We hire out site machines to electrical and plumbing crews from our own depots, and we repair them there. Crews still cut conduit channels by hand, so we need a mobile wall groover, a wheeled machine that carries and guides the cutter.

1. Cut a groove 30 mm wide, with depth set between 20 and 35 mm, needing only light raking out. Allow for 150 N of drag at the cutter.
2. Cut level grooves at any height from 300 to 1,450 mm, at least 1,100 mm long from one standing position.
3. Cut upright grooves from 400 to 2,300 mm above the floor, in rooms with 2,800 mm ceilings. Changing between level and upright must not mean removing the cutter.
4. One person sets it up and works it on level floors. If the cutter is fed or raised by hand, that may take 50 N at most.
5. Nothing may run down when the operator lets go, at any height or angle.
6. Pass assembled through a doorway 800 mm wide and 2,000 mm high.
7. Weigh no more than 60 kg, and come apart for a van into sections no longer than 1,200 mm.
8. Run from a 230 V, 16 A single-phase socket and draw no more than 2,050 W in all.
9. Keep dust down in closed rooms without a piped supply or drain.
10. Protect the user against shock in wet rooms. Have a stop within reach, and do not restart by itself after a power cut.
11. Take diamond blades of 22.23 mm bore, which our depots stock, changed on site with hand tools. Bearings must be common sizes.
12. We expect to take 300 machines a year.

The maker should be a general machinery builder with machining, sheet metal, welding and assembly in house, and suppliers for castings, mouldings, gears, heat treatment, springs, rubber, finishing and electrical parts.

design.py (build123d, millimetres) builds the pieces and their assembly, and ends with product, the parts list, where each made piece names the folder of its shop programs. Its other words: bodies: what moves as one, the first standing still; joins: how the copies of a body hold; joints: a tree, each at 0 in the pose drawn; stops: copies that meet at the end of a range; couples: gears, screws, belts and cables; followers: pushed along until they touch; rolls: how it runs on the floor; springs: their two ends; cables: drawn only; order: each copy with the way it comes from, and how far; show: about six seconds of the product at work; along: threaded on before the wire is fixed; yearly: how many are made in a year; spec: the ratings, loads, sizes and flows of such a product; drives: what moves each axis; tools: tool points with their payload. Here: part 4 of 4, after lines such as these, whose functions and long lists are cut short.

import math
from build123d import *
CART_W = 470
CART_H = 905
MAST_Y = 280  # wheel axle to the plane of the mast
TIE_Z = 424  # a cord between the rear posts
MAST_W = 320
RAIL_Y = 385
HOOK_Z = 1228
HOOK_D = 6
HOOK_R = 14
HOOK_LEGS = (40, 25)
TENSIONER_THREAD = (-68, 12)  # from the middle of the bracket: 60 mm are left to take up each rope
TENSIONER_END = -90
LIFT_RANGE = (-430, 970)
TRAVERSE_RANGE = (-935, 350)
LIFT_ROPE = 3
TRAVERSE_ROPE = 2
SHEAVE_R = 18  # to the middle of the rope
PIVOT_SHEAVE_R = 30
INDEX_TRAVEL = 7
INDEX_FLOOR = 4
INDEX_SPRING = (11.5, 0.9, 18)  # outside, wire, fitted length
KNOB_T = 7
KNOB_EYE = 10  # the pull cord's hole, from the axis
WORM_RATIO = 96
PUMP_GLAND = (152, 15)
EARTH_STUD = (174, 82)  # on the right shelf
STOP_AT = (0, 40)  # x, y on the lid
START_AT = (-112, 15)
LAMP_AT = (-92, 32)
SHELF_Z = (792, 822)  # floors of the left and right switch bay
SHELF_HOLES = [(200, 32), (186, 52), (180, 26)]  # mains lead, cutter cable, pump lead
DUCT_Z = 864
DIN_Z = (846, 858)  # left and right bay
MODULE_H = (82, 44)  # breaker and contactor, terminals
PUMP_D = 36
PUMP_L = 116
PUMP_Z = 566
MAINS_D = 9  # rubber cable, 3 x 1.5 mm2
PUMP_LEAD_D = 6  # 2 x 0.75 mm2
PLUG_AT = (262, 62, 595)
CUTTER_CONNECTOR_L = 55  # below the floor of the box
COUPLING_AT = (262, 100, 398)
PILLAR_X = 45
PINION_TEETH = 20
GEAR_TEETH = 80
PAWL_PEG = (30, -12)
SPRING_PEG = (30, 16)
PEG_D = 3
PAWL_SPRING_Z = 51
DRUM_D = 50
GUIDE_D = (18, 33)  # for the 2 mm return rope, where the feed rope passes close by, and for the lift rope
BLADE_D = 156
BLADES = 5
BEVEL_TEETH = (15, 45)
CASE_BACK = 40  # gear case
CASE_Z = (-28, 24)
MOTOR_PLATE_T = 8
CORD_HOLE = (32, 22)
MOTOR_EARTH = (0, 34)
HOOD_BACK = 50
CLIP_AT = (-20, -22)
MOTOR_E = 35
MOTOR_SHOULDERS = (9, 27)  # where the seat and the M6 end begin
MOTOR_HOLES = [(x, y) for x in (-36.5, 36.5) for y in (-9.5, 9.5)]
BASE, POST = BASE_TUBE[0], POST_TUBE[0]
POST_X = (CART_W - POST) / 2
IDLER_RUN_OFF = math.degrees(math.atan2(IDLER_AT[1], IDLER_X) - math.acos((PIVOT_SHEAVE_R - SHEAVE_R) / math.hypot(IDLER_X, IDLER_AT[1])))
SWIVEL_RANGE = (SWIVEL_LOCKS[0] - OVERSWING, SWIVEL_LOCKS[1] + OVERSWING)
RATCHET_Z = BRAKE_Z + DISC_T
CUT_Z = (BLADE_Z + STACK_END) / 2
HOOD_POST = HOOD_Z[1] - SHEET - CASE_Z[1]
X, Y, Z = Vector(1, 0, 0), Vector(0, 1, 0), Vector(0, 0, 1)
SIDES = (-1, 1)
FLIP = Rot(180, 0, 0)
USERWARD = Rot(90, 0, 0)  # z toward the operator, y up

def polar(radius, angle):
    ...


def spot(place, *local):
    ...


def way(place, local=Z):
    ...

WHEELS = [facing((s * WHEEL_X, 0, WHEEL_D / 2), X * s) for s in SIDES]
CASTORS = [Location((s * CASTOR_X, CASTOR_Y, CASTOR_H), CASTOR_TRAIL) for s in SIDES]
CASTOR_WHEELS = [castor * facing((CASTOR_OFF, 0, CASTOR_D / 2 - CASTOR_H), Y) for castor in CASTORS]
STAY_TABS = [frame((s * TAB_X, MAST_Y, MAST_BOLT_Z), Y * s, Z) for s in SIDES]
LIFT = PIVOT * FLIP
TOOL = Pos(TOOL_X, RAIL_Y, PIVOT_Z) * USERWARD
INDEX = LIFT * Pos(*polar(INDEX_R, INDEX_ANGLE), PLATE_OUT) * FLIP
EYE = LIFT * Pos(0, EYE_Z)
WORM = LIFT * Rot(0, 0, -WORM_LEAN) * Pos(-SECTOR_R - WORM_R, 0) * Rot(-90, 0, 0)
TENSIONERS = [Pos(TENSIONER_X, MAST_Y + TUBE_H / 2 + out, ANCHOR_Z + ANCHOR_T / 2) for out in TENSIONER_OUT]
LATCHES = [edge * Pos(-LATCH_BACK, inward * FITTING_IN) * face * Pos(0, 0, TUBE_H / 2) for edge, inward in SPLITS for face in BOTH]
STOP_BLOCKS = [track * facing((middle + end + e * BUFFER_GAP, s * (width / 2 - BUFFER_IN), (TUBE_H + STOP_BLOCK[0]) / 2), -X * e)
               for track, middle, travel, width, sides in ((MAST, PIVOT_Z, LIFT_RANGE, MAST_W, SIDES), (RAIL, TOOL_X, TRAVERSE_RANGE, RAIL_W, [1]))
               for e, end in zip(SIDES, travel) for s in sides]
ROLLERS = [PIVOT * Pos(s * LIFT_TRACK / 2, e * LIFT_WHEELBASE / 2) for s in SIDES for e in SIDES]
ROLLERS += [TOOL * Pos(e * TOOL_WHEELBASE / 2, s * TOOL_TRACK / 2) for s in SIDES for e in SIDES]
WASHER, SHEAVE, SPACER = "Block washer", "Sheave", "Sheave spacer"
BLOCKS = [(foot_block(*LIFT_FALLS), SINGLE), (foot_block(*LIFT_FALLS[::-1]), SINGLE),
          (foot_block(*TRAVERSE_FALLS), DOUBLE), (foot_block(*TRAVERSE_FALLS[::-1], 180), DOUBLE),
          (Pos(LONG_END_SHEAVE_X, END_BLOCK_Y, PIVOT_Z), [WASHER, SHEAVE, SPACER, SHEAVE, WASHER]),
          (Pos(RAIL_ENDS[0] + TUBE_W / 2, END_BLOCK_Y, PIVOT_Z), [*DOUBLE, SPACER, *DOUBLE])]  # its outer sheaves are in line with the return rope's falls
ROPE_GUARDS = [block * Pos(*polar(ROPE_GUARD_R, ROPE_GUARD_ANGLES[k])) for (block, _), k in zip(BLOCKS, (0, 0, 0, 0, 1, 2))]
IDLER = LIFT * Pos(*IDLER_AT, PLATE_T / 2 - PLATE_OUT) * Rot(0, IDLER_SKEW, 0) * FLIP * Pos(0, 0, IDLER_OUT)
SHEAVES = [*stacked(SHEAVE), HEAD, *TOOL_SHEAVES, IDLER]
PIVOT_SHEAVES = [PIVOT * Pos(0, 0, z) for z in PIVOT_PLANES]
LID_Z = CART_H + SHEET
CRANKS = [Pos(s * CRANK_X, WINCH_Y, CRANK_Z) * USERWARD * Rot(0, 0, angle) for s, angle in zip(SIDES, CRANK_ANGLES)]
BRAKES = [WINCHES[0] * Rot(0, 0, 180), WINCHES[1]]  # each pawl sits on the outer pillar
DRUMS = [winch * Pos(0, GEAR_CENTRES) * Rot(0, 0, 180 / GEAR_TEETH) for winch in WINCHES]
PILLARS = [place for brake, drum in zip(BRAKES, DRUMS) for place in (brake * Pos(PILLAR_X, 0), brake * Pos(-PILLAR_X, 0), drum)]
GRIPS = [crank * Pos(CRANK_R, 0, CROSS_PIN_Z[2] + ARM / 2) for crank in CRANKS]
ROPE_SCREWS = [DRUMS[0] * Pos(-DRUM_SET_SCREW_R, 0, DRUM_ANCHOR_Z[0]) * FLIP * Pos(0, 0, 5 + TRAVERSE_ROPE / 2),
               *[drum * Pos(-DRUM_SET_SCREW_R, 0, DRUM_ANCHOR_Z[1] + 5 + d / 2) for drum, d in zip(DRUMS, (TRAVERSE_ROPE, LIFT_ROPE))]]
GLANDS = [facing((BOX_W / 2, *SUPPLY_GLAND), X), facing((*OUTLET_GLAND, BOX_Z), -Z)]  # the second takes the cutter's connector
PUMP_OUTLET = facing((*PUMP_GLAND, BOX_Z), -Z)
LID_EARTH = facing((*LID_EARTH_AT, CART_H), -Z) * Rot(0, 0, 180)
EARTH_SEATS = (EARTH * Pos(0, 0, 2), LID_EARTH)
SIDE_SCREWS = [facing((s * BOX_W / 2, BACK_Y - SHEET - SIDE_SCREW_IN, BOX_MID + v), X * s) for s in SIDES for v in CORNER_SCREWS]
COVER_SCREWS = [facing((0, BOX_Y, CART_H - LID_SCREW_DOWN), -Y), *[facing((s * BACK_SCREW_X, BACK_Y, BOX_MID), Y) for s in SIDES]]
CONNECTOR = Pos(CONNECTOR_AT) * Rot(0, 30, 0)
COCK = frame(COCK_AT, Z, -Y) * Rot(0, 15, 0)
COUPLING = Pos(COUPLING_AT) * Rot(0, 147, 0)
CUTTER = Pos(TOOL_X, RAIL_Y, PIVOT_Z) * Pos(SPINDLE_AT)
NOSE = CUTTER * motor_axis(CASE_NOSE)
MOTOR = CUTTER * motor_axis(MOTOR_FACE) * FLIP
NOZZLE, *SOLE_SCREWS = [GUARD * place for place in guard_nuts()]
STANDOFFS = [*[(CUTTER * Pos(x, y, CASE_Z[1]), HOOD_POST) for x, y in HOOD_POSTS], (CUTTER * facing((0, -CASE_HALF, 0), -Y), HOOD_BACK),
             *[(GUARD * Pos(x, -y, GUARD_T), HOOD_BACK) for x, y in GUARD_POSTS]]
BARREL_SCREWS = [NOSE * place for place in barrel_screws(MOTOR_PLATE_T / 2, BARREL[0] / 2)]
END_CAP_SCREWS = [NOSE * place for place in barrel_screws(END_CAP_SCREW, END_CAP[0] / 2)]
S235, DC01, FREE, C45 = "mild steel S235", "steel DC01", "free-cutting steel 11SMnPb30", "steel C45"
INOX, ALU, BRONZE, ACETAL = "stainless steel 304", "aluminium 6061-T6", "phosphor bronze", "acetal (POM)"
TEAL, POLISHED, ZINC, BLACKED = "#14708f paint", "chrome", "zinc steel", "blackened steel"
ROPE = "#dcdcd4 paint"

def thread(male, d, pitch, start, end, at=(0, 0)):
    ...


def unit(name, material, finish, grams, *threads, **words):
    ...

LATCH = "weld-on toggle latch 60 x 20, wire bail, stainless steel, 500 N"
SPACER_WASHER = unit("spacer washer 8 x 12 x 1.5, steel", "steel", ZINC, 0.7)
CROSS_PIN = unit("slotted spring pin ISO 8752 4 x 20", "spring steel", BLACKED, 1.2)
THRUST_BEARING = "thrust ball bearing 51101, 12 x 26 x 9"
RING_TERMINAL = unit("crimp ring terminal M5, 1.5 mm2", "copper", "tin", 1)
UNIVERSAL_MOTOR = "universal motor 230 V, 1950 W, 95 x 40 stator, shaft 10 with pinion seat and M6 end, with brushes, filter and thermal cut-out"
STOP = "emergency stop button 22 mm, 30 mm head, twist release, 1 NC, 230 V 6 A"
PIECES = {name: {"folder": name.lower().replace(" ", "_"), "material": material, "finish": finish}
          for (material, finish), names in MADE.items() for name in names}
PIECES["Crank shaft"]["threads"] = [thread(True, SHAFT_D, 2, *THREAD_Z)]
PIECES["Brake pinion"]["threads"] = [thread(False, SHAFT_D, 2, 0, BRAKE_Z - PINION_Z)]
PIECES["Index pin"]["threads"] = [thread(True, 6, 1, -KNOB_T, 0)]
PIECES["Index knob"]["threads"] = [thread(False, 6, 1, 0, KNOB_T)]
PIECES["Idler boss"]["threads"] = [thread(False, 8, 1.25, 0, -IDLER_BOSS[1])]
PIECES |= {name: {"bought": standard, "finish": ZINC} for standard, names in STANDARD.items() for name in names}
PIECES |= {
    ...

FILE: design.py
    "Thrust balls": unit(THRUST_BEARING, "bearing steel 100Cr6", "bright steel", 5.5),
    "Thrust washer": unit(THRUST_BEARING, "bearing steel 100Cr6", "ground steel", 8.1),
    "Swivel knob": unit("star knob 63, DIN 6336, steel bush with plain bore 12 and cross hole", "PA6", "black plastic", 70),
    "Return sheave screw": {"bought": "ISO7380 M8x30", "finish": BLACKED},
    "Cross pin": CROSS_PIN,
    "Knob pin": CROSS_PIN,
    "Pawl peg": unit("slotted spring pin ISO 8752 3 x 14", "spring steel", BLACKED, 0.5),
    "Anchor peg": unit("slotted spring pin ISO 8752 3 x 45", "spring steel", BLACKED, 1.5),
    "Single block pin": unit("slotted spring pin ISO 8752 4 x 18", "spring steel", BLACKED, 1.1),
    "Double block pin": unit("slotted spring pin ISO 8752 4 x 26", "spring steel", BLACKED, 1.6),
    "Long end pin": unit("slotted spring pin ISO 8752 4 x 32", "spring steel", BLACKED, 1.9),
    "Short end pin": unit("slotted spring pin ISO 8752 4 x 55", "spring steel", BLACKED, 3.3),
    "Grip screw": unit("shoulder screw 10 x 70, M8, ISO 7379, 12.9", "steel", BLACKED, 58, thread(True, 8, 1.25, 0, -13)),
    "Feed rope coil": unit("galvanised wire rope 2 mm, 7 x 19, pre-stretched, 2.5 kN, 14 turns", "steel", ZINC, 36),
    "Return rope coil": unit("galvanised wire rope 2 mm, 7 x 19, pre-stretched, 2.5 kN, 7 turns", "steel", ZINC, 18),
    "Lift rope coil": unit("galvanised wire rope 3 mm, 7 x 19, 5.7 kN, 5 turns", "steel", ZINC, 29),
    "Rope eye": unit("swage eye terminal for 3 mm wire rope, eye 8", INOX, "stainless steel", 13),
    "Tensioner": unit("swage stud terminal M5, 80 mm of thread, for 2 mm wire rope", INOX, "stainless steel", 14, thread(True, 5, 0.8, *TENSIONER_THREAD)),
    "Block washer": SPACER_WASHER,
    "Roller washer": SPACER_WASHER,
    "Tool sheave washer": SPACER_WASHER,
    "Idler washer": SPACER_WASHER,
    "Latch base": unit(LATCH, INOX, POLISHED, 4.6),
    "Latch lever": unit(LATCH, INOX, POLISHED, 6.6),
    "Latch bail": unit(LATCH, INOX, POLISHED, 3.1),
    "Latch catch": unit("weld-on catch plate for toggle latch 60, stainless steel", INOX, POLISHED, 2.7),
    "Rivet nut": unit("blind rivet nut M6, flat head, sheet 0.5-3, steel", "steel", ZINC, 4.4, thread(False, 6, 1, -7.5, -14)),
    "Buffer": unit("rubber stop buffer 10 x 10, stud M4 x 10, type D", "rubber", "black rubber", 2.5, thread(True, 4, 0.7, 0, -10)),
    "Spindle seal": unit("rotary shaft seal 20 x 35 x 7, type A, nbr", "rubber NBR", "black rubber", 7),
    "Motor seal": unit("rotary shaft seal 10 x 26 x 7, type A, fkm", "rubber FKM", "black rubber", 5),
    "Spindle key": unit("parallel key DIN6885 A 4 x 4 x 16, steel C45", C45, "steel", 1.9),
    "Circlip": unit("shaft circlip DIN 471 12 x 1, groove 11.5 x 1.1", "spring steel", BLACKED, 0.5, flexible=True),
    "Crown wheel": unit("spiral bevel gear module 1.5, 45 teeth, right hand, hardened, bore 12 with keyway", "case-hardening steel 16MnCr5", "steel", 205),
    "Bevel pinion": unit("spiral bevel pinion module 1.5, 15 teeth, left hand, hardened, bore 8 with flat", "case-hardening steel 16MnCr5", "steel", 31),
    "Blade": unit("segmented diamond blade 156 x 2.4 x 22.23, 9800 rpm", "steel", "steel", 245),
    "Motor bridges": unit(UNIVERSAL_MOTOR, "aluminium", "aluminium", 228, *[thread(False, 5, 0.8, 0, -10, at) for at in MOTOR_HOLES]),
    "Motor stator": unit(UNIVERSAL_MOTOR, "silicon steel", "grey steel", 920),
    "Motor coils": unit(UNIVERSAL_MOTOR, "copper", "copper", 388),
    "Motor rotor": unit(UNIVERSAL_MOTOR, "steel", "steel", 1114, thread(True, 6, 1, MOTOR_SHOULDERS[1], MOTOR_E)),
    "Motor brush": unit(UNIVERSAL_MOTOR, "carbon", "black", 2),
    "Motor grommet": unit("rubber grommet for a 12 mm hole, 12 x 9, 8 mm panel", "rubber", "black rubber", 1),
    "Shelf grommet": unit("rubber grommet for a 14 mm hole, 14 x 10, 1.5 mm panel", "rubber", "black rubber", 1),
    "Cord clip": unit("cable clamp, strain relief saddle for a 9 mm cord, nylon, for two M5 screws", "PA6", "black plastic", 3),
    "Top standoff": unit("male-female hexagon standoff M5 x 35 + 8, 8 across flats, steel", "steel", ZINC, 15,
                         thread(True, 5, 0.8, 0, -8), thread(False, 5, 0.8, HOOD_POST, HOOD_POST - 10)),
    "Long standoff": unit("male-female hexagon standoff M5 x 50 + 8, 8 across flats, steel", "steel", ZINC, 22,
                          thread(True, 5, 0.8, 0, -8), thread(False, 5, 0.8, HOOD_BACK, HOOD_BACK - 10)),
    "Water nozzle": unit("flat-fan nozzle M5, 110 degrees, 1.5 l/min at 2 bar, push-in for 6 mm hose", "brass", "brass", 9, thread(True, 5, 0.8, 0, -4)),
    "DIN rail": unit("DIN rail EN 60715 35 x 7.5 x 76, bright steel", DC01, "steel", 26),
    "Breaker": unit("circuit breaker (fuse) with 30 mA residual-current trip, 1P+N C16, 230 V 16 A, 18 mm, for DIN rail", "PA6", "light grey plastic", 125),
    "Contactor": unit("contactor 4 NO, 25 A, coil 230 V, 36 mm, for DIN rail", "PA6", "light grey plastic", 220),
    "Terminal block": unit("terminal block 7 x 2.5 mm2, two poles for earth, 230 V 24 A, for DIN rail", "PA6", "grey plastic", 63),
    "Earth stud": unit("weld stud M5 x 12, ISO 13918 PT, steel 4.8, copper plated", "steel", "copper", 2, thread(True, 5, 0.8, 1, 12)),
    "Earth terminal": RING_TERMINAL,
    "Cutter earth terminal": RING_TERMINAL,
    "Cable gland": unit("cable gland M20 x 1.5, cable 7 to 13 mm, nylon, IP68", "PA6", "white plastic", 11, thread(True, 20, 1.5, 0, -9)),
    "Gland nut": unit("lock nut M20 x 1.5, nylon", "PA6", "white plastic", 2, thread(False, 20, 1.5, 0, 6)),
    "Pump gland": unit("cable gland M12 x 1.5 for a 6 mm cable, nylon, IP68, without lock nut", "PA6", "black plastic", 4, thread(True, 12, 1.5, 0, -8)),
    "Pump gland nut": unit("lock nut M12 x 1.5, nylon", "PA6", "black plastic", 1, thread(False, 12, 1.5, 0, 5)),
    "Stop switch": unit(STOP, "PA6", "#d2283c plastic", 35, thread(True, 22, 1, 0, -13)),
    "Stop button": unit(STOP, "PA6", "#d2283c plastic", 10),
    "Stop nut": unit("panel nut M22 x 1, nylon", "PA6", "black plastic", 1.2, thread(False, 22, 1, 0, 4)),
    "Start switch": unit("push button switch 16 mm, 1 NO, 230 V 3 A", "brass", POLISHED, 16, thread(True, 16, 1, 0, -15)),
    "Pilot lamp": unit("pilot lamp 16 mm, red, 230 V 0.5 W", "PC", "#a8243c plastic", 9, thread(True, 16, 1, 0, -15)),
    "Panel nut": unit("panel nut M16 x 1, brass", "brass", "nickel", 2.8, thread(False, 16, 1, 0, 3)),
    "Pump switch": unit("toggle switch 12 mm, on-off, 250 V 6 A", "bakelite", POLISHED, 22, thread(True, 12, 0.75, 0, 10)),
    "Switch nut": unit("thin panel nut M12x0.75, hexagon 14, 2 thick, brass", "brass", "nickel", 1, thread(False, 12, 0.75, 0, 2)),
    "Mains plug": unit("mains plug GB 1002 with earth, 250 V 16 A", "PC", "white plastic", 55),
    "Pump": unit("self-priming solenoid water pump 230 V 48 W, 1.5 l/min, double insulated, push-in ports", "PP", "white plastic", 330),
    "Pump connector": unit("in-line plug and socket, 2-pole, keyed, 250 V 6 A, IP67", "PA6", "white plastic", 14),
    "Cutter connector": unit("panel socket M20 x 1.5 with cable plug, 2-pole with earth, keyed, 250 V 16 A, IP67, for a 9 mm cable, without lock nut",
                             "PA6", "black plastic", 45, thread(True, 20, 1.5, 0, -9)),
    "Pump band": unit("cable tie 12 x 300, nylon", "PA6", "black plastic", 4, flexible=True),
    "Water cock": unit("in-line water cock, push-in for 8 mm hose", "PP", "#c8b419 plastic", 12),
    "Hose coupling": unit("hose quick coupling with strainer, push-in for 8 mm hose", "ABS", "#f09a28 plastic", 18),
}


# ---- Bodies and joints


def copies(name, *numbers):
    return [f"{name}-{n}" for n in numbers]


def first(name, count):
    return copies(name, *range(1, count + 1))


def nth(n, *names):
    return [f"{name}-{n}" for name in names]


def share(name, n, each):
    """The copies that go with the n-th of several like units."""
    return copies(name, *range((n - 1) * each + 1, n * each + 1))


def hinge(name, on, place, **words):
    return {"name": name, "type": "hinge", "on": on, "moves": name, "at": spot(place), "axis": tuple(way(place)), **words}


def slide(name, on, place, axis, travel, **words):
    return {"name": name, "type": "slide", "on": on, "moves": name, "at": spot(place), "axis": tuple(axis), "range": list(travel), **words}


def roller_axle(n):
    return [*nth(n, "Roller spacer", "Carriage bolt", "Carriage nut"), *share("Roller inner ring", n, 2), *share("Roller washer", n, 2)]


AXES = ("traverse", "lift")  # left and right crank
GUIDES = ("Guide roller-1", "Lift guide roller-1")
FEED = {"traverse": math.radians(DRUM_D + TRAVERSE_ROPE) / 4, "lift": math.radians(DRUM_D + LIFT_ROPE) / 2}  # mm a degree of the drum
TRAVEL = {"traverse": TRAVERSE_RANGE, "lift": LIFT_RANGE}
GEAR_RATIO = PINION_TEETH / GEAR_TEETH
# The latches open by hand to take mast and rail apart; they are drawn shut and have no joints
LATCH_PIECES = ("Latch base", "Latch lever", "Latch bail")
SHEAVE_CARRIERS = ["cart"] * 6 + ["swivel"] * 6 + ["cart"] + ["traverse"] * 2 + ["lift"]

BODIES = {
    "cart": ["Rear bar-1"],
    "lift": [*nth(1, "Lift rear plate", "Lift front plate", "Rear boss", "Front boss", "Pivot bush", "Front bush", "Rope eye", "Index guide",
                  "Index spring", "Thrust washer", "Idler boss", "Idler washer", "Idler screw"), "Sheave inner ring-16",
             *[copy for name in ("Eye spacer", "Worm block", "Worm bush") for copy in first(name, 2)], *nth(9, "Carriage bolt", "Carriage nut"),
             *[copy for n in (1, 2, 3, 4) for copy in roller_axle(n)]],
    "index": nth(1, "Index pin", "Index knob"),
    "worm": nth(1, "Worm", "Thrust race", "Thrust balls", "Swivel knob", "Knob pin"),  # the balls turn with it
    "swivel": [*nth(1, "Bridge", "Bridge stiffener", "Pivot", "Pivot keeper", "Worm sector", "End block bolt", "Long end pin", "Short end pin"),
               *[copy for n in (1, 2) for copy in nth(n, "Rail inner tube", "Rail outer tube", "Rail end bar", "Long end lug", "Short end lug",
                                                      "Keeper screw", "Stop peg", "Sheave spacer")],
               *[copy for n in (5, 6) for copy in nth(n, "Joint spigot", "Stop block", "Buffer", "Block nut")],
               *[copy for name in (*LATCH_PIECES, "Latch catch") for copy in share(name, 3, 4)],
               "Double block bolt-3", *copies("Block washer", *range(11, 19)), *copies("Sheave inner ring", *range(7, 13))],
    # The sole slides in its slots when its four screws are eased; it is drawn at the full depth and has no joint
    "traverse": [*nth(1, "Tool rear plate", "Tool front plate", "Cutter shelf", "Cutter deck", "Gear case", "Bearing cap", "Spindle seal",
                      "Main outer ring", "Top outer ring", "Motor plate", "Motor seal", "Motor bridges", "Motor stator", "Motor coils", "Motor barrel",
                      "Motor end cap", "Motor grommet", "Cord clip", "Blade guard", "Sole", "Water nozzle", "Hood", "Nozzle nut",
                      "Cutter earth terminal", "Earth screw", "Tool sheave bolt", "Return sheave screw", "Short spacer", "Tie spacer"),
                 *[copy for name in ("Tool sheave nut", "Motor brush", "Top standoff", "Standoff nut", "Bearing cap screw", "Clip screw") for copy in first(name, 2)],
                 *[copy for name in ("Barrel screw", "End cap screw", "Guard screw", "Long standoff") for copy in first(name, 3)], *first("Hood screw", 5),
                 *[copy for name in ("Tool sheave washer", "Deck washer", "Deck bolt", "Deck nut", "Case screw", "Nose screw", "Motor screw",
                                     "Sole nut", "Sole screw") for copy in first(name, 4)],
                 *copies("Sheave inner ring", 14, 15), "Sheave spacer-5", *nth(10, "Carriage bolt", "Carriage nut"),
                 *[copy for n in (5, 6, 7, 8) for copy in roller_axle(n)]],
    "spindle": [*nth(1, "Spindle", "Spindle key", "Crown wheel", "Circlip", "Main inner ring", "Top inner ring", "Blade flange", "Blade nut"),
                *first("Blade", BLADES), *first("Blade spacer", BLADES - 1)],
    "rotor": nth(1, "Motor rotor", "Bevel pinion", "Pinion nut"),
    "stop button": ["Stop button-1"],
}
JOINTS = [
    slide("lift", "cart", LIFT, Z, LIFT_RANGE),
    slide("index", "lift", INDEX, -Y, (0, INDEX_TRAVEL)),
    # the short end clears the floor only with the lift above -70
    hinge("swivel", "lift", LIFT, range=list(SWIVEL_RANGE), after={"index": INDEX_TRAVEL}, holds_by=["Index pin-1", "Bridge-1"]),
    # the worm takes the rail's weight off the index pin, turns the rail, and is nipped up against the pin again for the cut
    hinge("worm", "lift", WORM, range=[end * WORM_RATIO for end in SWIVEL_RANGE], after={"index": INDEX_TRAVEL}),
    slide("traverse", "swivel", TOOL, X, TRAVERSE_RANGE),
    hinge("spindle", "traverse", CUTTER * FLIP),
    hinge("rotor", "traverse", MOTOR),
    slide("stop button", "cart", Pos(*STOP_AT, LID_Z), -Z, (0, 5), holds_by=["Stop button-1", "Stop switch-1"]),
]
for n, (side, axis) in enumerate(zip(("left", "right"), AXES), 1):
    BODIES |= {
        f"{side} wheel": nth(n, "Wheel centre", "Tyre"), f"{side} castor": nth(n, "Castor fork"), f"{side} castor wheel": nth(n, "Castor wheel"),
        f"{axis} crank": [*nth(n, "Crank shaft", "Release collar", "Brake pinion", "Brake hub", "Crank arm", "Grip screw"),
                          *share("Friction disc", n, 2), *share("Cross pin", n, 3)],
        f"{axis} grip": nth(n, "Crank grip"), f"{axis} ratchet": nth(n, "Ratchet wheel"), f"{axis} pawl": nth(n, "Pawl", "Pawl peg"),
        f"{axis} drum": [*nth(n, "Drum", "Drum gear"), *share("Gear screw", n, 3), *share("Drum bush", n, 2)],
        f"{axis} guide": [GUIDES[n - 1]],
    }
    JOINTS += [
        hinge(f"{side} wheel", "cart", WHEELS[n - 1]),
        hinge(f"{side} castor", "cart", CASTORS[n - 1], holds_by=nth(n, "Castor fork", "Castor head")),  # locked toward the wall for work
        hinge(f"{side} castor wheel", f"{side} castor", CASTOR_WHEELS[n - 1]),  # its brake, set for a cut, has no joint
        hinge(f"{axis} crank", "cart", CRANKS[n - 1] * FLIP, range=[end / FEED[axis] / GEAR_RATIO for end in TRAVEL[axis]],
              holds_by=nth(n, "Pawl", "Ratchet wheel")),
        hinge(f"{axis} grip", f"{axis} crank", GRIPS[n - 1]),
        hinge(f"{axis} ratchet", f"{axis} crank", BRAKES[n - 1] * Pos(0, 0, RATCHET_Z), holds_by=[f"Friction disc-{2 * n}", f"Ratchet wheel-{n}"]),
        hinge(f"{axis} pawl", "cart", BRAKES[n - 1] * Pos(PILLAR_X, 0, RATCHET_Z), range=[0, 8]),
        hinge(f"{axis} drum", "cart", DRUMS[n - 1]),
        hinge(f"{axis} guide", "cart", BRAKES[n - 1] * Pos(-PILLAR_X, 0)),
    ]
BODIES["traverse drum"] += ["Feed rope coil-1", "Return rope coil-1", "Rope screw-1", "Rope screw-2"]
BODIES["lift drum"] += ["Lift rope coil-1", "Rope screw-3"]
for n, place in enumerate(ROLLERS, 1):
    BODIES[f"roller {n}"] = [f"Roller-{n}", *share("Roller outer ring", n, 2)]
    JOINTS.append(hinge(f"roller {n}", "lift" if n <= 4 else "traverse", place))
for n, (place, carrier) in enumerate(zip(SHEAVES, SHEAVE_CARRIERS), 1):
    BODIES[f"sheave {n}"] = nth(n, "Sheave", "Sheave outer ring")
    JOINTS.append(hinge(f"sheave {n}", carrier, place))
for n, place in enumerate(PIVOT_SHEAVES, 1):
    BODIES[f"pivot sheave {n}"] = [f"Pivot sheave-{n}"]
    JOINTS.append(hinge(f"pivot sheave {n}", "swivel", place))


# ---- Joins


def joined(how, copy, *others):
    return [[other, copy, how] for other in others]


SPLIT_TUBES = [(f"{below}-{n}", f"{above}-{n}") for below, above in (("Mast lower tube", "Mast middle tube"), ("Mast middle tube", "Mast upper tube"),
                                                                   ("Rail inner tube", "Rail outer tube")) for n in (1, 2)]
# Screws without a lock nut on cranks, drums, pivot, idler and cutter, the pinion nut, the castors and the index knob go in with threadlocker; it is no join here
JOINS = [
    *joined("weld", "Rear bar-1", *copies("Foot lug", 1, 2, 5, 6), *first("Stub axle", 2), *copies("Post", 1, 3)),
    *joined("weld", "Front bar-1", *copies("Foot lug", 3, 4, 7, 8), *first("Mast foot", 2), *first("Corner block", 2), *copies("Post", 2, 4)),
    *joined("weld", "Box shell-1", *copies("Post", 1, 3), *first("Side rail", 2), *first("Top rail", 2), *first("DIN rail", 2), "Lead duct-1"),
    *joined("weld", "Left bulkhead-1", "Box shell-1", "Lead duct-1", "Post-1", "DIN rail-1"),
    *joined("weld", "Right bulkhead-1", "Box shell-1", "Lead duct-1", "Post-3", "DIN rail-2", "Earth stud-1"),
    *joined("weld", "Box cover-1", "Lid angle-1"), *joined("press", "Box cover-1", *first("Flap nut", 2)),
    *joined("weld", "Mast top bar-1", *first("Mast upper tube", 2), "Tensioner bracket-1"),
    *joined("weld", "Mast upper tube-2", "Cable hook-1"),
    *joined("weld", "Rail end bar-1", *first("Rail inner tube", 2), *first("Short end lug", 2)),
    *joined("weld", "Rail end bar-2", *first("Rail outer tube", 2), *first("Long end lug", 2)),
    *joined("weld", "Bridge-1", *first("Rail inner tube", 2), "Pivot-1", *first("Stop peg", 2)),
    *joined("weld", "Bridge stiffener-1", "Bridge-1", "Pivot-1", *first("Stop peg", 2)),
    *joined("weld", "Lift rear plate-1", "Rear boss-1"), *joined("weld", "Lift front plate-1", "Front boss-1", "Idler boss-1"),
    *joined("weld", "Rail inner tube-2", "Stop block-5"), *joined("weld", "Rail outer tube-2", "Stop block-6"),
    *joined("weld", "Tool front plate-1", "Cutter shelf-1"),
    *joined("press", "Box corner-1", *copies("Clinch nut", 1, 2, 6)), *joined("press", "Box corner-2", *copies("Clinch nut", 3, 4, 7)),
    *joined("press", "Lid angle-1", "Clinch nut-5"), *joined("press", "Worm-1", "Knob pin-1", "Thrust race-1"),
    *joined("press", "Rear boss-1", "Pivot bush-1"), *joined("press", "Front boss-1", "Front bush-1"),
    *joined("press", "Bearing cap-1", "Main outer ring-1", "Spindle seal-1"), *joined("press", "Gear case-1", "Top outer ring-1"),
    *joined("press", "Spindle-1", "Main inner ring-1", "Top inner ring-1"), *joined("press", "Motor plate-1", "Motor seal-1"),
    *joined("press", "Long end pin-1", *first("Long end lug", 2)), *joined("press", "Short end pin-1", *first("Short end lug", 2)),
    *joined("press", "Blade guard-1", "Nozzle nut-1", *first("Sole nut", 4)), *joined("snap", "Spindle-1", "Circlip-1"),
    *joined("snap", "DIN rail-1", "Breaker-1", "Contactor-1"), *joined("snap", "DIN rail-2", "Terminal block-1"),
    *joined("linked", "Drum-1", "Feed rope coil-1", "Return rope coil-1"), *joined("linked", "Drum-2", "Lift rope coil-1"),
    *joined("tie", "Pump-1", *first("Pump band", 2)), *joined("tie", "Post-3", *first("Pump band", 2)),
]
for n in (1, 2):
    JOINS += [
        *joined("weld", f"Side bar-{n}", "Rear bar-1", "Front bar-1", "Cross bar-1", f"Castor pad-{n}", *share("Post", n, 2)),
        *joined("weld", f"Top rail-{n}", *share("Post", n, 2)), *joined("weld", f"Side rail-{n}", *share("Post", n, 2)),
        *joined("weld", f"Mast stay-{n}", f"Post-{2 * n}", *nth(n, "Top rail", "Stay tab")),
        *joined("weld", f"Castor pad-{n}", *nth(n, "Pad cap", "Castor nut")), *joined("press", f"Castor pad-{n}", f"Tube plug-{n}"),
        *joined("weld", f"Post-{2 * n}", f"Corner block-{n}"), *joined("press", f"Stub axle-{n}", f"Axle cap-{n}"),
        *joined("press", f"Single block pin-{n}", *share("Foot lug", n, 2)), *joined("press", f"Double block pin-{n}", *share("Foot lug", n + 2, 2)),
        *joined("press", f"Worm block-{n}", f"Worm bush-{n}"),
        *joined("crimp", f"Mast lower tube-{n}", *copies("Rivet nut", n, n + 2)),
        *joined("weld", f"Mast lower tube-{n}", f"Stop block-{n}"), *joined("weld", f"Mast upper tube-{n}", f"Stop block-{n + 2}"),
        *joined("press", f"Drum-{n}", *share("Drum bush", n, 2)), *joined("press", f"Crank shaft-{n}", *share("Cross pin", n, 3)),
        *joined("press", f"Pawl-{n}", f"Pawl peg-{n}"), *joined("press", f"Winch cheek-{2 * n}", f"Anchor peg-{n}"),
    ]
for n, (below, above) in enumerate(SPLIT_TUBES, 1):
    JOINS += [*joined("weld", below, f"Joint spigot-{n}", *share("Latch base", n, 2)), *joined("weld", above, *share("Latch catch", n, 2))]
JOINS += [[*nth(n, "Shaft bush", "Winch cheek"), "press"] for n in (1, 2, 3, 4)]
JOINS += [[*nth(n, "Sheave outer ring", "Sheave"), "press"] for n in range(1, len(SHEAVES) + 1)]
JOINS += [join for n in range(1, len(ROLLERS) + 1) for join in joined("press", f"Roller-{n}", *share("Roller outer ring", n, 2))]


# ---- Order of assembly


def put(names, side=None, travel=40):
    step = {"put": [names] if isinstance(names, str) else names}
    return step if side is None else step | {"from": tuple(side), "travel": travel}


def aside(name, steps, side, travel):
    return [{"group": name, "steps": steps}, put("@" + name, side, travel)]


def driven(name, places, travel=20):
    return [put(f"{name}-{n}", way(place), travel) for n, place in enumerate(places, 1)]


def sheave_steps(n, side, travel):
    return aside(f"sheave {n}", [put(f"Sheave-{n}"), put(nth(n, "Sheave inner ring", "Sheave outer ring"), way(SHEAVES[n - 1]), 15)], side, travel)


def block_steps(b):
    """Sheaves and washers go between the lugs as one stack, on a slave pin that the bolt pushes out."""
    block, layers = BLOCKS[b]
    axis, fitted, stack = way(block), [name for _, earlier in BLOCKS[:b] for name in earlier], []
    for name in layers:
        fitted.append(name)
        n = fitted.count(name)
        stack += sheave_steps(n, axis, 15) if name == SHEAVE else [put(f"{name}-{n}", axis, 15)]
    bolt = [*first("Single block bolt", 2), *first("Double block bolt", 3), "End block bolt-1"][b]
    return [*aside(f"block {b + 1}", stack, way(block, -Y), 45), put(bolt, axis, 60), put(f"Block nut-{b + 1}", -axis, 20)]


def roller_steps(*numbers, side=None):
    """The rollers go down over their bolts, which stand in a plate on the bench. The one beside the worm comes from the side."""
    rings, steps = ("Roller inner ring", "Roller outer ring"), []
    for n in numbers:
        up = -way(ROLLERS[n - 1])
        roller = [put(f"Roller-{n}"), put(nth(2 * n, *rings), up, 15), put(f"Roller spacer-{n}", -up), put(nth(2 * n - 1, *rings), -up, 15)]
        steps += [put(f"Roller washer-{2 * n - 1}", up, 60), *aside(f"roller {n}", roller, side or up, 60), put(f"Roller washer-{2 * n}", up, 20)]
    return steps


def spigot_step(along, *numbers):
    return put(copies("Joint spigot", *numbers), along, 50)


def catch_steps(*splits):
    return [put([f"Latch catch-{2 * n - 1}" for n in splits], Y), put([f"Latch catch-{2 * n}" for n in splits], -Y)]


def latch_steps(pair, along):
    """The latches are hooked on and welded with the sections pushed together."""
    return [{"put": nth(n, *LATCH_PIECES), "path": [tuple(along * 2.5), tuple(way(LATCHES[n - 1]) * 30)]} for n in range(4 * pair - 3, 4 * pair + 1)]


def winch_steps(n, coils):
    across = way(CRANKS[n - 1], Y)
    collar_pin, hub_pin, arm_pin = share("Cross pin", n, 3)
    shaft = [put(f"Crank shaft-{n}"), put(f"Brake hub-{n}", Y, 80), put(hub_pin, across), put(f"Friction disc-{2 * n}", Y, 60),
             put(f"Ratchet wheel-{n}", Y, 60), put(f"Friction disc-{2 * n - 1}", Y, 60), put(f"Brake pinion-{n}", Y, 50),
             put(f"Release collar-{n}", Y), put(collar_pin, across)]
    drum = [put(f"Drum-{n}"), put(f"Drum bush-{2 * n - 1}", Y), put(f"Drum bush-{2 * n}", -Y),
            put(f"Drum gear-{n}", Y), put(share("Gear screw", n, 3), Y),
            *[step for coil, k in coils for step in ({"put": [coil], "in_place": "wound"}, put(f"Rope screw-{k}", way(ROPE_SCREWS[k - 1])))]]
    cheek = [put(f"Winch cheek-{2 * n}"), put(f"Shaft bush-{2 * n}", Y), put(f"Anchor peg-{n}", Y)]
    winch = [put(f"Winch cheek-{2 * n - 1}"), put(f"Shaft bush-{2 * n - 1}", -Y), put(share("Winch pillar", n, 3), -Y), put(share("Pillar screw", n + 2, 3), Y),
             *aside(f"drum {n}", drum, -Y, 100), *aside(f"shaft {n}", shaft, -Y, 100), put(GUIDES[n - 1], -Y, 100),
             put(f"Pawl sleeve-{2 * n - 1}", -Y, 100), *aside(f"pawl {n}", [put(f"Pawl-{n}"), put(f"Pawl peg-{n}", -Y)], -Y, 100),
             put(f"Pawl sleeve-{2 * n}", -Y, 100), *aside(f"cheek {n}", cheek, -Y, 100), put(share("Pillar screw", n, 3), -Y),
             put(f"Pawl spring-{n}", way(BRAKES[n - 1], Vector(1, -2)), 20), put(f"Winch pad-{n}", -Y)]
    return [*aside(f"winch {n}", winch, Y, 160), put(share("Winch screw", n, 2), -Y),
            put(f"Crank arm-{n}", -Y), put(arm_pin, across), put(f"Crank grip-{n}", -Y), put(f"Grip screw-{n}", -Y, 100)]


MOTOR_WAY = way(NOSE)
CARTRIDGE_STEPS = [
    put("Bearing cap-1"), put("Spindle seal-1", -Z), put(nth(1, "Main inner ring", "Main outer ring"), Z), put("Spindle-1", -Z, 80),
    {"put": ["Spindle key-1"], "path": [[0, 5, 0], [0, 0, 50]]}, put("Crown wheel-1", Z, 60), put("Circlip-1", Z), put(nth(1, "Top inner ring", "Top outer ring"), Z)]
GUARD_STEPS = [put("Blade guard-1"), put(["Nozzle nut-1", *share("Sole nut", 1, 2)], X), put(share("Sole nut", 2, 2), -X), put("Water nozzle-1", -X),
               put(copies("Long standoff", 2, 3), -Z), put(first("Standoff nut", 2), Z)]
MOTOR_STEPS = [put([*nth(1, "Motor bridges", "Motor stator", "Motor coils", "Motor rotor"), *first("Motor brush", 2)]),
               put("Motor seal-1", -MOTOR_WAY), put("Bevel pinion-1", -MOTOR_WAY), put("Pinion nut-1", -MOTOR_WAY)]
CUTTER_STEPS = [
    put("Gear case-1"), put("Motor plate-1", MOTOR_WAY), put(first("Nose screw", 4), MOTOR_WAY), put("Motor grommet-1", MOTOR_WAY),
    put("Cutter earth terminal-1", MOTOR_WAY), put("Earth screw-1", MOTOR_WAY),
    *aside("motor", MOTOR_STEPS, MOTOR_WAY, 50),
    put(first("Motor screw", 4), -MOTOR_WAY, 20), put("Motor barrel-1", MOTOR_WAY, 150), *driven("Barrel screw", BARREL_SCREWS),
    put("Motor end cap-1", MOTOR_WAY, 80), *driven("End cap screw", END_CAP_SCREWS),
    # The gear room is packed with 30 g of EP gear grease, which the two seals keep in
    *aside("cartridge", CARTRIDGE_STEPS, -Z, 50), put("Cutter deck-1", -Z, 80), put(first("Bearing cap screw", 2), -Z), put(first("Case screw", 4), -Z),
    *aside("guard", GUARD_STEPS, -Z, 70), put(first("Guard screw", 3), -Z),
    *[put(name, -Z, 60) for k in range(1, BLADES) for name in nth(k, "Blade", "Blade spacer")], put(f"Blade-{BLADES}", -Z),
    put("Blade flange-1", -Z), put("Blade nut-1", -Z), put("Sole-1", Y, 80), *driven("Sole screw", SOLE_SCREWS),
    put("Cord clip-1", Z), put(first("Clip screw", 2), Z), put(first("Top standoff", 2), Z), put("Long standoff-1", -Y)]
WORM_WAY = way(WORM)
WORM_STEPS = [  # greased
    put("Worm-1"), put(nth(1, "Thrust race", "Thrust balls", "Thrust washer"), WORM_WAY, 90),
    *[step for n, s in ((1, 1), (2, -1)) for step in aside(f"worm block {n}", [put(f"Worm block-{n}"), put(f"Worm bush-{n}", WORM_WAY)], WORM_WAY * s, 80)],
    put("Swivel knob-1", WORM_WAY), put("Knob pin-1", Y), put("Worm sector-1", way(WORM, X), 20)]
REAR_PLATE_STEPS = [put("Lift rear plate-1"), put("Rear boss-1", Y), put("Pivot bush-1", -Y), put("Index guide-1", Y),
                    put("Index spring-1", Y, 90), put("Index pin-1", Y, 100), put("Index knob-1", -Y)]
FRONT_PLATE_STEPS = [put("Lift front plate-1"), put("Front boss-1", -Y), put("Idler boss-1", way(IDLER), 20), put("Front bush-1", Y),
                     put(copies("Carriage bolt", 2, 3, 4, 9), Y, 60),
                     *sheave_steps(16, way(IDLER), 40), put("Idler washer-1", way(IDLER)), put("Idler screw-1", way(IDLER))]
INNER_RAIL_STEPS = [
    put("Rail end bar-1"), put(first("Rail inner tube", 2), X), put(first("Short end lug", 2), -Y),
    *aside("bridge", [put("Bridge-1"), put("Bridge stiffener-1", Y, 50), put("Pivot-1", -Y), put(first("Stop peg", 2), -Y)], -Y, 40),
    put("Stop block-5", Y), spigot_step(X, 5, 6), *[put(f"Pivot sheave-{n}", -Y, 100) for n in (4, 3, 2, 1)],
    # The lift carriage is stacked on the upright pivot
    *aside("front plate", FRONT_PLATE_STEPS, -Y, 60),
    *roller_steps(2, 3, 4), *aside("worm drive", WORM_STEPS, -Y, 70), *roller_steps(1, side=-X), put("Carriage bolt-1", Y, 60),
    put("Eye spacer-2", -Y, 60), put("Rope eye-1", -Y), put("Eye spacer-1", -Y),
    *aside("rear plate", REAR_PLATE_STEPS, -Y, 100), put(copies("Carriage nut", 1, 2, 3, 4, 9), -Y), put("Pivot keeper-1", -Y), put(first("Keeper screw", 2), -Y)]
TOOL_STEPS = [
    put("Tool rear plate-1"), put([*copies("Carriage bolt", 5, 6, 7, 8, 10), "Tool sheave bolt-1", "Return sheave screw-1"], -Y, 60), *roller_steps(5, 6, 7, 8),
    put(["Sheave spacer-5", "Short spacer-1", "Tie spacer-1"], Y, 60), put(copies("Tool sheave washer", 3, 4), Y), *sheave_steps(15, Y, 40), *sheave_steps(14, Y, 40),
    put(first("Tool sheave washer", 2), Y), put(first("Tool sheave nut", 2), Y),
    *aside("tool plate", [put("Tool front plate-1"), put("Cutter shelf-1", Y)], Y, 40), put(copies("Carriage nut", 5, 6, 7, 8, 10), Y)]
OUTER_RAIL_STEPS = [put("Rail end bar-2"), put(first("Rail outer tube", 2), -X), put(first("Long end lug", 2), -Y), put("Stop block-6", Y),
                    *catch_steps(5, 6), *aside("tool carriage", TOOL_STEPS, -X, 280)]
MAST_HEAD_STEPS = [put("Mast top bar-1"), put(first("Mast upper tube", 2), -Z), put("Tensioner bracket-1", Y), put("Cable hook-1", X),
                   put(copies("Stop block", 3, 4), Y), *catch_steps(3, 4)]
COVER_STEPS = [
    put("Box cover-1"), put("Lid angle-1", -Z), put("Clinch nut-5", Y), put(first("Flap nut", 2), -Y), put("Breaker flap-1", Y), put(first("Flap screw", 2), Y),
    put("Lid earth screw-1", Z), put("Earth terminal-2", -Z), put("Earth nut-2", -Z),
    put("Stop collar-1", Z), put(["Stop switch-1", "Stop button-1"], Z, 50), put("Stop nut-1", -Z, 50),
    put(["Start switch-1", "Pilot lamp-1"], Z), put(first("Panel nut", 2), -Z), put("Pump switch-1", -Z), put("Switch nut-1", Z)]

ORDER = [
    # The cart is welded, then coated
    put("Rear bar-1"), put(first("Side bar", 2), Z), put("Front bar-1", Z), put("Cross bar-1", Z), put(first("Post", 4), Z),
    put("Side rail-1", -X), put("Side rail-2", X), put(first("Top rail", 2), Z), put(first("Mast stay", 2), Z), put(first("Stay tab", 2), Z),
    put(first("Mast foot", 2), Z), put(first("Corner block", 2), Z), put(first("Castor pad", 2), Z),
    {"put": first("Castor nut", 2), "path": [[0, 0, 3], [0, 50, 0]]}, put(first("Pad cap", 2), -Y), put(first("Stub axle", 2), -Z),
    put(first("Foot lug", 8), -Z), put("Box shell-1", -Y, 130),
    *[{"put": [f"{side} bulkhead-1"], "path": [[-40 * s, 0, 0], [0, 0, 150]]} for side, s in zip(("Left", "Right"), SIDES)],
    put("Lead duct-1", Z, 50), put(first("DIN rail", 2), Y, 90), put("Earth stud-1", Z),
    *[step for n, s in enumerate(SIDES, 1) for step in (
        put(nth(n, "Wheel centre", "Tyre"), X * s, 80), put(f"Axle cap-{n}", X * s), put(nth(n, "Castor head", "Castor fork", "Castor wheel"), -Z),
        put(f"Tube plug-{n}", Y))],
    *[step for b in range(4) for step in block_steps(b)],
    # Crank box
    *driven("Cable gland", GLANDS[:1]), *driven("Cutter connector", GLANDS[1:]), *driven("Gland nut", [place * FLIP for place in GLANDS]), put("Pump gland-1", -Z), put("Pump gland nut-1", Z, 20),
    *winch_steps(1, [("Feed rope coil-1", 1), ("Return rope coil-1", 2)]), *winch_steps(2, [("Lift rope coil-1", 3)]),
    put(first("Shelf grommet", 3), Z, 10), put(nth(1, "Breaker", "Terminal block"), Y, 90), put("Contactor-1", Y, 90),
    put("Earth washer-1", Z, 15), put("Earth terminal-1", Z, 15), put("Earth nut-1", Z, 15), put("Winch bearer-1", Y), put(first("Bearer screw", 4), Y),
    *[step for n, s in enumerate(SIDES, 1) for step in aside(
        f"corner {n}", [put(f"Box corner-{n}"), put(share("Clinch nut", n, 2), -X * s), put(f"Clinch nut-{n + 5}", -Y)], Y, 40)],
    *driven("Corner screw", SIDE_SCREWS),
    # The cover is wired while it lies on the top rails behind the box
    {"group": "cover", "steps": COVER_STEPS}, {"put": ["@cover"], "path": [[0, 0, 50], [0, 130, 0]]}, *driven("Cover screw", COVER_SCREWS),
    # Mast
    *[step for n, s in enumerate(SIDES, 1) for step in aside(
        f"mast leg {n}", [put(f"Mast lower tube-{n}"), put(f"Stop block-{n}", Y), spigot_step(Z, n),
                          put(f"Rivet nut-{n}", X * s), put(f"Rivet nut-{n + 2}", -Y)], Z, 70)],
    *driven("Mast bolt", STAY_TABS),
    *[step for n in (1, 2) for step in aside(f"mast middle {n}", [put(f"Mast middle tube-{n}"), *catch_steps(n), spigot_step(Z, n + 2)], Z, 90)],
    *latch_steps(1, Z),
    # Each carriage is built on the bench and rolls on to the open ends of its tubes
    *aside("inner rail", INNER_RAIL_STEPS, Z, 600), *aside("mast head", MAST_HEAD_STEPS, Z, 90), *latch_steps(2, Z),
    *sheave_steps(13, -Z, 45), put("Sheave spacer-3", -Y), put("Sheave spacer-4", Y), put("Head bolt-1", -Y), put("Head nut-1", Y),
    put(first("Strap spacer", 2), -Y), put("Cross strap-1", -Y), put(first("Strap bolt", 2), -Y, 50),
    # Rail and cutter
    *aside("outer rail", OUTER_RAIL_STEPS, X, 90), *latch_steps(3, X), *block_steps(4), *block_steps(5), *driven("Buffer", STOP_BLOCKS),
    *aside("cutter", CUTTER_STEPS, Y, 150), put(first("Deck washer", 4), Z), put(first("Deck bolt", 4), Z), put(first("Deck nut", 4), -Z, 20),
    # The hood slides on over the motor; it and the sole come off for a change of blades
    {"put": ["Hood-1"], "path": [[6, 0, 0], [0, -8, 0], [300, 0, 0]]}, *driven("Hood screw", [place for place, _ in STANDOFFS]),
    # Ropes, leads and water. The traverse ropes are tensioned to 150 N, and the pivot sheaves are greased.
    *[step for n in (1, 2) for step in aside(f"tensioner {n}", [put(f"Tensioner-{n}"), put(f"Tensioner nut-{n + 2}", Z)], -Z, 40)],
    put(first("Tensioner nut", 2), Z), *driven("Single block pin", ROPE_GUARDS[:2]), *driven("Double block pin", ROPE_GUARDS[2:4], 30),
    put(["Long end pin-1", "Short end pin-1"], Z, 60), put("Pump-1", X), {"put": first("Pump band", 2), "in_place": "tied"},
    put(["Mains plug-1", "Pump connector-1", "Water cock-1", "Hose coupling-1"], X),
]


# ---- Ropes, leads and hoses


def wrap(body, place, radius, *angles):
    """A rope's way round a sheave, through the angles given."""
    sense = 90 if angles[-1] > angles[0] else -90
    return [[body, spot(place, *polar(radius, a)), tuple(way(place, Vector(*polar(1, a + sense))))] for a in angles]


def hang(body, start, points, end):
    """A lead through points, which leaves the first along start and reaches the last along end."""
    ps = [Vector(p) for p in points]
    between = [((b - a).normalized() + (c - b).normalized()) for a, b, c in zip(ps, ps[1:], ps[2:])]
    return [[body, tuple(p), tuple(Vector(d).normalized())] for p, d in zip(ps, (start, *between, end))]


def laid(d, finish, *corners):
    """A lead in the box: straight runs between corners, which are rounded to three diameters."""
    ps = [Vector(p) for p in corners]
    runs = [(b - a).normalized() for a, b in zip(ps, ps[1:])]
    points = [(ps[0], runs[0])]
    for p, a, b in zip(ps[1:], runs, runs[1:]):
        back = 3 * d * math.tan(math.radians(a.get_angle(b)) / 2)
        points += [(p - a * back, a), (p + b * back, b)]
    return cable(d, finish, [["cart", tuple(p), tuple(run)] for p, run in (*points, (ps[-1], runs[-1]))])


def off_drum(n, z, d, guided):
    """From a drum's inner side straight down, or from its outer side over the guide roller."""
    s = SIDES[n]
    drum, guide = (Pos(spot(place, 0, 0, z)) * USERWARD for place in (DRUMS[n], PILLARS[3 * n + 1]))
    if not guided:
        points = wrap("cart", drum, (DRUM_D + d) / 2, 30, 0)
    else:
        lean = (54, 48)[n]
        points = (wrap("cart", drum, (DRUM_D + d) / 2, 90 - s * 95, 90 - s * (180 - lean))
                  + wrap("cart", guide, (GUIDE_D[n] + d) / 2, 90 + s * lean, 90 + s * 89))
    points[0][0] = f"{AXES[n]} drum"
    return points


def cable(d, finish, *ways):
    return {"d": d, "finish": finish, "through": [point for points in ways for point in points]}


def at_pivot(body, n, *angles):
    return wrap(body, PIVOT_SHEAVES[n] * FLIP, PIVOT_SHEAVE_R, *angles)


def over(n, *angles):
    return wrap(SHEAVE_CARRIERS[n - 1], SHEAVES[n - 1], SHEAVE_R, *angles)


def dead_end(n):
    return [["cart", spot(TENSIONERS[n], 0, 0, TENSIONER_END), tuple(Z)]]


def round_pivot(n_in, n_out, *legs):
    """In round one pivot sheave, along the rail and back, and out round another."""
    return [*at_pivot("lift", n_in, 10), *at_pivot("swivel", n_in, -90),
            *[point for n, start, end in legs for point in over(n, *[start + (end - start) * k / 4 for k in range(5)])],
            *at_pivot("swivel", n_out, 90, 45, 0, -45), *at_pivot("lift", n_out, -55, -90, -135, -180)]

# Both traverse ropes rise on the mast's side of every run along the rail, so that the short end swings down past them
ROPES = [
    cable(LIFT_ROPE, ROPE, off_drum(1, 58.5, LIFT_ROPE, True), over(1, 0, -45, -90), over(2, -90, -45, 0), over(13, 0, 45, 90, 135, 180),
          [["lift", spot(EYE, 0, 40), tuple(-Z)]]),
    # the feed rope passes through the tool carriage and pulls it toward the long end
    cable(TRAVERSE_ROPE, ROPE, off_drum(0, 59, TRAVERSE_ROPE, False), over(3, 0, -45, -90), over(5, -90, -135, -180), at_pivot("lift", 0, 180, 135, 90, 45),
          round_pivot(0, 2, (10, 270, 90), (7, 90, -90), (14, 90, 270), (8, 90, -90), (11, 270, 90)), dead_end(0)),
    # the return rope pulls it toward the short end
    cable(TRAVERSE_ROPE, ROPE, off_drum(0, 62, TRAVERSE_ROPE, True), over(4, 0, 45, 90), over(6, 90, 135, 180),
          over(16, -180, -135, -90, -55, -IDLER_RUN_OFF), at_pivot("lift", 1, IDLER_RUN_OFF),
          round_pivot(1, 3, (9, 270, 90), (15, 90, -90), (12, 270, 90)), dead_end(1)),
]
CORDS = [
    cable(3, "black rubber", hang("cart", X, [(s * (POST_X - POST / 2), 0, TIE_Z) for s in SIDES], X)),
    cable(3, "black rubber", hang("index", -Y, [spot(INDEX, 0, KNOB_EYE, -KNOB_T / 2), spot(INDEX, 0, 22, -20), spot(INDEX, 0, 60, -20)], -Z)),
]


def terminal(x, y, end):
    """A wire's mouth in the top (1) or the bottom (-1) of the switchgear."""
    bay = int(x > 0)
    return x, y, DIN_Z[bay] + end * MODULE_H[bay] / 2


def to_contactor(turn, z, x, y):
    """From the far end of a cover lead's loop, back along the duct and into the contactor."""
    return (turn, 3, z), (-95 - y, 3, z), (-152, y, LEAD_TOP), (x, y, LEAD_TOP), terminal(x, y, 1)


def through_gland(n, sense):
    return [["cart", spot(GLANDS[n], 0, 0, z), tuple(way(GLANDS[n]) * sense)] for z in (-9, 27)[::sense]]


HOOK_X, HOOK_LOW = (MAST_W + HOOK_D) / 2 + HOOK_R, HOOK_Z - HOOK_LEGS[0] - HOOK_R + HOOK_D / 2
BLACK, GREY, PALE, GREEN = "black rubber", "grey plastic", "#e4e2d6 plastic", "#7aa81e plastic"
BROWN, BLUE, RED = "#7a4420 plastic", "#2860c8 plastic", "#e0404a plastic"
LEAD_LOW, LEAD_TOP = DUCT_Z + 5, CART_H - 5.5
HANK = [(266 + 2.5 * k, *yz) for k, yz in enumerate(2 * [(66, 640), (98, 676), (130, 640), (130, 558), (98, 522), (66, 558)])]  # the spare mains lead
LEADS = [
    # mains lead, and the earth of the box
    cable(MAINS_D, BLACK, hang("cart", Z, [spot(Pos(PLUG_AT), 0, 0, -20), PLUG_AT, *HANK, (298, 58, 665), (297, 32, 761)], Z),
          through_gland(0, -1), hang("cart", Z, [(*SHELF_HOLES[0], SHELF_Z[1]), terminal(*SHELF_HOLES[0], -1)], Z)),
    laid(2.5, GREEN, *[spot(EARTH_SEATS[0], x, 0, 2.3) for x in (17, 27)], terminal(EARTH_STUD[0], EARTH_STUD[1] - 27, -1)),
    # live and neutral, 2.5 mm2, on the floor of the duct: terminals to breaker, and contactor to terminals
    *[laid(3, colour, terminal(right, 26, 1), (right, 26, 890), (right, y, 890), (160, y, 890), (120, y, LEAD_LOW), (-100, y, LEAD_LOW),
           (-145, y, 897), (left, y, 897), (left, 26, 897), terminal(left, 26, 1))
      for colour, right, y, left in ((BROWN, 192, -2, -165), (BLUE, 198, -6, -174), (BLUE, 204, -10, -201), (BROWN, 210, -14, -210))],
    # breaker to contactor, and to the coil's circuit
    *[laid(2.5, colour, terminal(x0, y, -1), (x0, y, 796.5), (x1, y, 796.5), terminal(x1, y, -1))
      for colour, x0, x1, y in ((BROWN, -165, -210, 52), (BLUE, -174, -201, 44), (BROWN, -165, -183, 36))],
    # the leads of the cover each lie in a loop, so that it comes off wired: stop button, lamp, start button, pump switch and earth
    laid(4, GREY, (STOP_AT[0] + 9.5, STOP_AT[1], 872), (24, STOP_AT[1], 872), *to_contactor(24, LEAD_TOP, -183, 32)),
    laid(4, GREY, (*LAMP_AT, LID_Z - 24), (*LAMP_AT, LEAD_LOW), (-20, LAMP_AT[1], LEAD_LOW), *to_contactor(-20, 895, -201, 36.5)),
    laid(4, GREY, (*START_AT, LID_Z - 24), (*START_AT, LEAD_LOW), (-32, START_AT[1], LEAD_LOW), *to_contactor(-32, 890.5, -192, 41)),
    laid(4, GREY, (160, 28, CART_H - 20), (160, 28, 872), (70, 28, 872), (70, 38, 896), (186, 38, 896), terminal(186, 38, 1)),
    laid(2.5, GREEN, spot(LID_EARTH, 17, 0, 2.3), spot(LID_EARTH, 72, 0, 2.3), (32, 42.5, 890), (180, 42.5, 890), terminal(180, 42.5, 1)),
    # pump
    cable(PUMP_LEAD_D, RED,
          laid(PUMP_LEAD_D, RED, terminal(*SHELF_HOLES[2], -1), (*SHELF_HOLES[2], 812), (194, PUMP_GLAND[1], 747), (*PUMP_GLAND, 747), spot(PUMP_OUTLET, 0, 0, -8))["through"],
          hang("cart", -Z, [spot(PUMP_OUTLET, 0, 0, 21), (180, 17, 674), (214, 26, 690), (248, 52, 716), (256, 70, 760), (277, 74, 780), (316, 62, 669), (316, 60, 570),
                            spot(CONNECTOR, 0, 0, 22)], way(CONNECTOR, -Z))),
    cable(PUMP_LEAD_D, RED, hang("cart", way(CONNECTOR, -Z), [spot(CONNECTOR, 0, 0, -22), (262, 40, 466), (254, 20, 500), (256, 8, PUMP_Z)], Z)),
    # cutter cable, which slides over the hook as the loops below the box pay out, and its earth core
    cable(MAINS_D, BLACK, hang("cart", -Z, [terminal(*SHELF_HOLES[1], -1), (*SHELF_HOLES[1], 812)], -Z),          [["cart", spot(GLANDS[1], 0, 0, z), tuple(-Z)] for z in (-9, 11)]),
    cable(MAINS_D, BLACK, [["cart", spot(GLANDS[1], 0, 0, CUTTER_CONNECTOR_L - z), tuple(-Z)] for z in (20, 0)],
          hang("cart", -Z, [(232, 104, 560), (266, 108, 521), (298, 112, 560), (298, 124, 635), (268, 140, 676), (240, 144, 635), (238, 146, 560),
                            (268, 148, 521), (300, 150, 560), (294, 150, 673), (271, 155, 815), (250, 195, 916), (205, 240, 1055),
                            (HOOK_X + 4, MAST_Y - 32, HOOK_LOW - 27), (HOOK_X, MAST_Y, HOOK_LOW + 5), (HOOK_X + 4, MAST_Y + 32, HOOK_LOW - 27)], (0.2, 0, -1)),
          hang("lift", -Z, [(292, 340, 555), (300, RAIL_Y, 510), (312, 430, 555)], Z),
          hang("traverse", (0.3, 0, 1), [(335, 432, 695), (400, 445, 762), *[spot(CUTTER, x, CLIP_AT[1], CASE_Z[1] + MAINS_D / 2) for x in (-CASE_BACK - 20, CLIP_AT[0])]], X),
          hang("traverse", MOTOR_WAY, [spot(NOSE, *CORD_HOLE, z) for z in (-2, MOTOR_PLATE_T + 9)], MOTOR_WAY)),
    cable(2.5, GREEN, hang("traverse", Z, [spot(NOSE * Pos(*MOTOR_EARTH), 17, 0, MOTOR_PLATE_T + 2.3), spot(NOSE * Pos(*CORD_HOLE), 0, 4, MOTOR_PLATE_T + 5)],
                           way(NOSE, -Y))),
]
HOSES = [
    cable(6, PALE, hang("cart", Z, [((CART_W + PUMP_D) / 2, 0, PUMP_Z + PUMP_L + 6), (248, 4, 805), (276, 22, 840), (312, 50, 795), (314, 90, 680), (312, 112, 470), (304, 140, 430),
                                    (292, 166, 470), (280, 166, 680), (260, 170, 815), (242, 210, 916), (196, 236, 1055), (HOOK_X, MAST_Y - 41, HOOK_LOW - 27),
                                    (HOOK_X, MAST_Y, HOOK_LOW + 14), (HOOK_X, MAST_Y + 41, HOOK_LOW - 27)], (0.15, 0, -1)),
          hang("lift", -Z, [(272, 340, 555), (282, RAIL_Y + 6, 504), (296, 442, 555)], Z),
          [["traverse", spot(NOZZLE, 0, 0, z), (1, 0, 0)] for z in (140, 18)]),
    cable(8, "#3c3c3c rubber", hang("cart", -Z, [((CART_W + PUMP_D) / 2, 0, PUMP_Z - 8), (282, 8, 530), (304, 30, 570), (300, 84, 660), (324, 104, 712), (365, 100, 726),
                                                 (405, 100, 695), (417, 100, 633), (406, 100, 530), (379, 100, 478), spot(COCK, 0, 0, 18)], way(COCK, -Z))),
    cable(8, "#3c3c3c rubber", hang("cart", way(COCK, -Z), [spot(COCK, 0, 0, -18), (270, 100, 440), COUPLING_AT], way(COUPLING))),
]

product = {
    "name": "Wall groover with mast and swivelling rail",
    "yearly": 300,
    "pieces": PIECES,
    "bodies": BODIES,
    "joins": JOINS,
    "joints": JOINTS,
    "stops": [
        *[{"joint": "lift", "at": end, "between": ["Lift front plate-1", f"Buffer-{n}"]} for end, n in zip(LIFT_RANGE, (1, 3))],
        *[{"joint": "traverse", "at": end, "between": ["Tool front plate-1", f"Buffer-{n}"]} for end, n in zip(TRAVERSE_RANGE, (5, 6))],
        *[{"joint": "swivel", "at": end, "between": [f"Stop peg-{n}", "Index guide-1"]} for end, n in zip(SWIVEL_RANGE, (1, 2))],
        {"joint": "index", "at": 0, "between": ["Index knob-1", "Index guide-1"]},
        {"joint": "index", "at": INDEX_TRAVEL, "between": ["Index pin-1", "Index guide-1"]},
    ],
    "couples": [
        *[{"follows": f"{axis} drum", "drive": f"{axis} crank", "ratio": GEAR_RATIO, "between": nth(n, "Drum gear", "Brake pinion")} for n, axis in enumerate(AXES, 1)],
        {"follows": "traverse", "drive": "traverse drum", "ratio": FEED["traverse"], "cable": True},
        {"follows": "lift", "drive": "lift drum", "ratio": FEED["lift"], "cable": True},
        {"follows": "swivel", "drive": "worm", "ratio": 1 / WORM_RATIO, "between": ["Worm sector-1", "Worm-1"]},
        *[{"follows": f"roller {n}", "drive": axis, "between": [f"Roller-{n}", f"{track}-{k}"], "friction": True}
          for axis, track, pairs in (("lift", "Mast lower tube", ((1, 2), (3, 4))), ("traverse", "Rail outer tube", ((7, 8), (5, 6))))
          for k, pair in enumerate(pairs, 1) for n in pair],
        {"follows": "rotor", "drive": "spindle", "ratio": BEVEL_TEETH[1] / BEVEL_TEETH[0], "between": ["Bevel pinion-1", "Crown wheel-1"]},
    ],
    "followers": [{"joint": f"{axis} pawl", "between": nth(n, "Pawl", "Ratchet wheel"), "toward": -1} for n, axis in enumerate(AXES, 1)],
    "springs": [
        *[{"copy": f"Pawl spring-{n}", "from": [f"{axis} pawl", spot(brake, PAWL_PEG[0], PAWL_PEG[1] + PEG_D / 2, PAWL_SPRING_Z)],
           "to": ["cart", spot(brake, SPRING_PEG[0], SPRING_PEG[1] - PEG_D / 2, PAWL_SPRING_Z)]} for n, (axis, brake) in enumerate(zip(AXES, BRAKES), 1)],
        {"copy": "Index spring-1", "from": ["lift", spot(INDEX, 0, 0, INDEX_FLOOR)], "to": ["index", spot(INDEX, 0, 0, INDEX_FLOOR + INDEX_SPRING[2])]},
    ],
    # The cart is short and is for level floors only; it is moved with the rail low and the cutter at the short end.
    # With the castors locked toward the wall it tips that way at 13 degrees then, 9 as drawn and 5 fully raised; at half of these if they trail.
    # Its weight alone bears 95 N of drag as drawn and 17 N at the high long end, so the operator steadies it and feeds lightly.
    "rolls": {"along": [0, 1, 0], "wheels": [[f"{side} {joint}", f"{name}-{n}"] for n, side in enumerate(("left", "right"), 1)
                                             for joint, name in (("wheel", "Tyre"), ("castor wheel", "Castor wheel"))]},
    "drives": [{"joint": "spindle", "by": ["Motor stator-1", "Motor rotor-1"], "rated": 2, "peak": 5, "speed": 34000, "brake": False}],
    "tools": [{"on": "Blade-3", "at": spot(CUTTER, 0, BLADE_D / 2, CUT_Z), "payload_kg": 0}],  # the cutter itself is the only payload
    # One supply rail: 230 V mains, 16 A, from the plug by the mains lead and the terminal block to the C16 breaker with its 30 mA trip.
    # The breaker feeds the 25 A contactor. Its coil runs through the stop button (NC) and the start button (NO), which its third
    # pole bridges, so the stop button or a power cut drops cutter and pump until the start button is pressed again.
    # Cutter motor, 8.5 A: contactor, terminal block, cutter cable of 3 x 1.5 mm2 with its plug and socket. Pump, 0.2 A: terminal block, pump switch, red lead.
    # Lamp: across the contactor's output. The seven terminals are two earths, the pump's live, mains live and neutral, and switched neutral and live.
    # The earths are bonded to the stud on the right shelf; the cover has a screw and a lead of its own, and the cutter a screw on the motor plate.
    # There are no encoders, sensors or electric brakes; the fan sits on the motor's shaft.
    "cables": [*ROPES, *CORDS, *LEADS, *HOSES],
    "order": ORDER,
    "show": [
        {"move": {"roll": 60, "spindle": 720}, "seconds": 0.7},
        {"move": {"traverse crank": -13000, "spindle": 3600}, "seconds": 1.8},
        {"move": {"roll": 0, "index": INDEX_TRAVEL}, "seconds": 0.5},
        {"move": {"worm": 90 * WORM_RATIO}, "seconds": 1.2},
        {"move": {"index": 0}, "seconds": 0.2},
        {"move": {"lift crank": 7200}, "seconds": 1.2},
        {"move": {"roll": 60, "spindle": 4320}, "seconds": 0.4},
        {"move": {"traverse crank": 5400, "spindle": 7200}, "seconds": 1.6},
    ],
    "spec": {
        "grams": 49000,
        "volts": 230, "watts": 2004,
        "loads": [{"on": "Gear case-1", "newtons": 150, "way": [-1, 0, 0]}],  # drag of the cut
        "work": [*[{"drive": f"{axis} crank", "by": "hand", "out": axis, "travel": TRAVEL[axis][1] - TRAVEL[axis][0], "newtons": 150} for axis in AXES],
                 {"drive": "worm", "by": "hand", "out": "swivel", "travel": 90}],
        "flows": [{"of": "water", "bar": 2, "in": spot(NOZZLE, 0, 0, 17), "out": spot(NOZZLE, 0, 0, -3), "bore": 1.2}],
    },
}
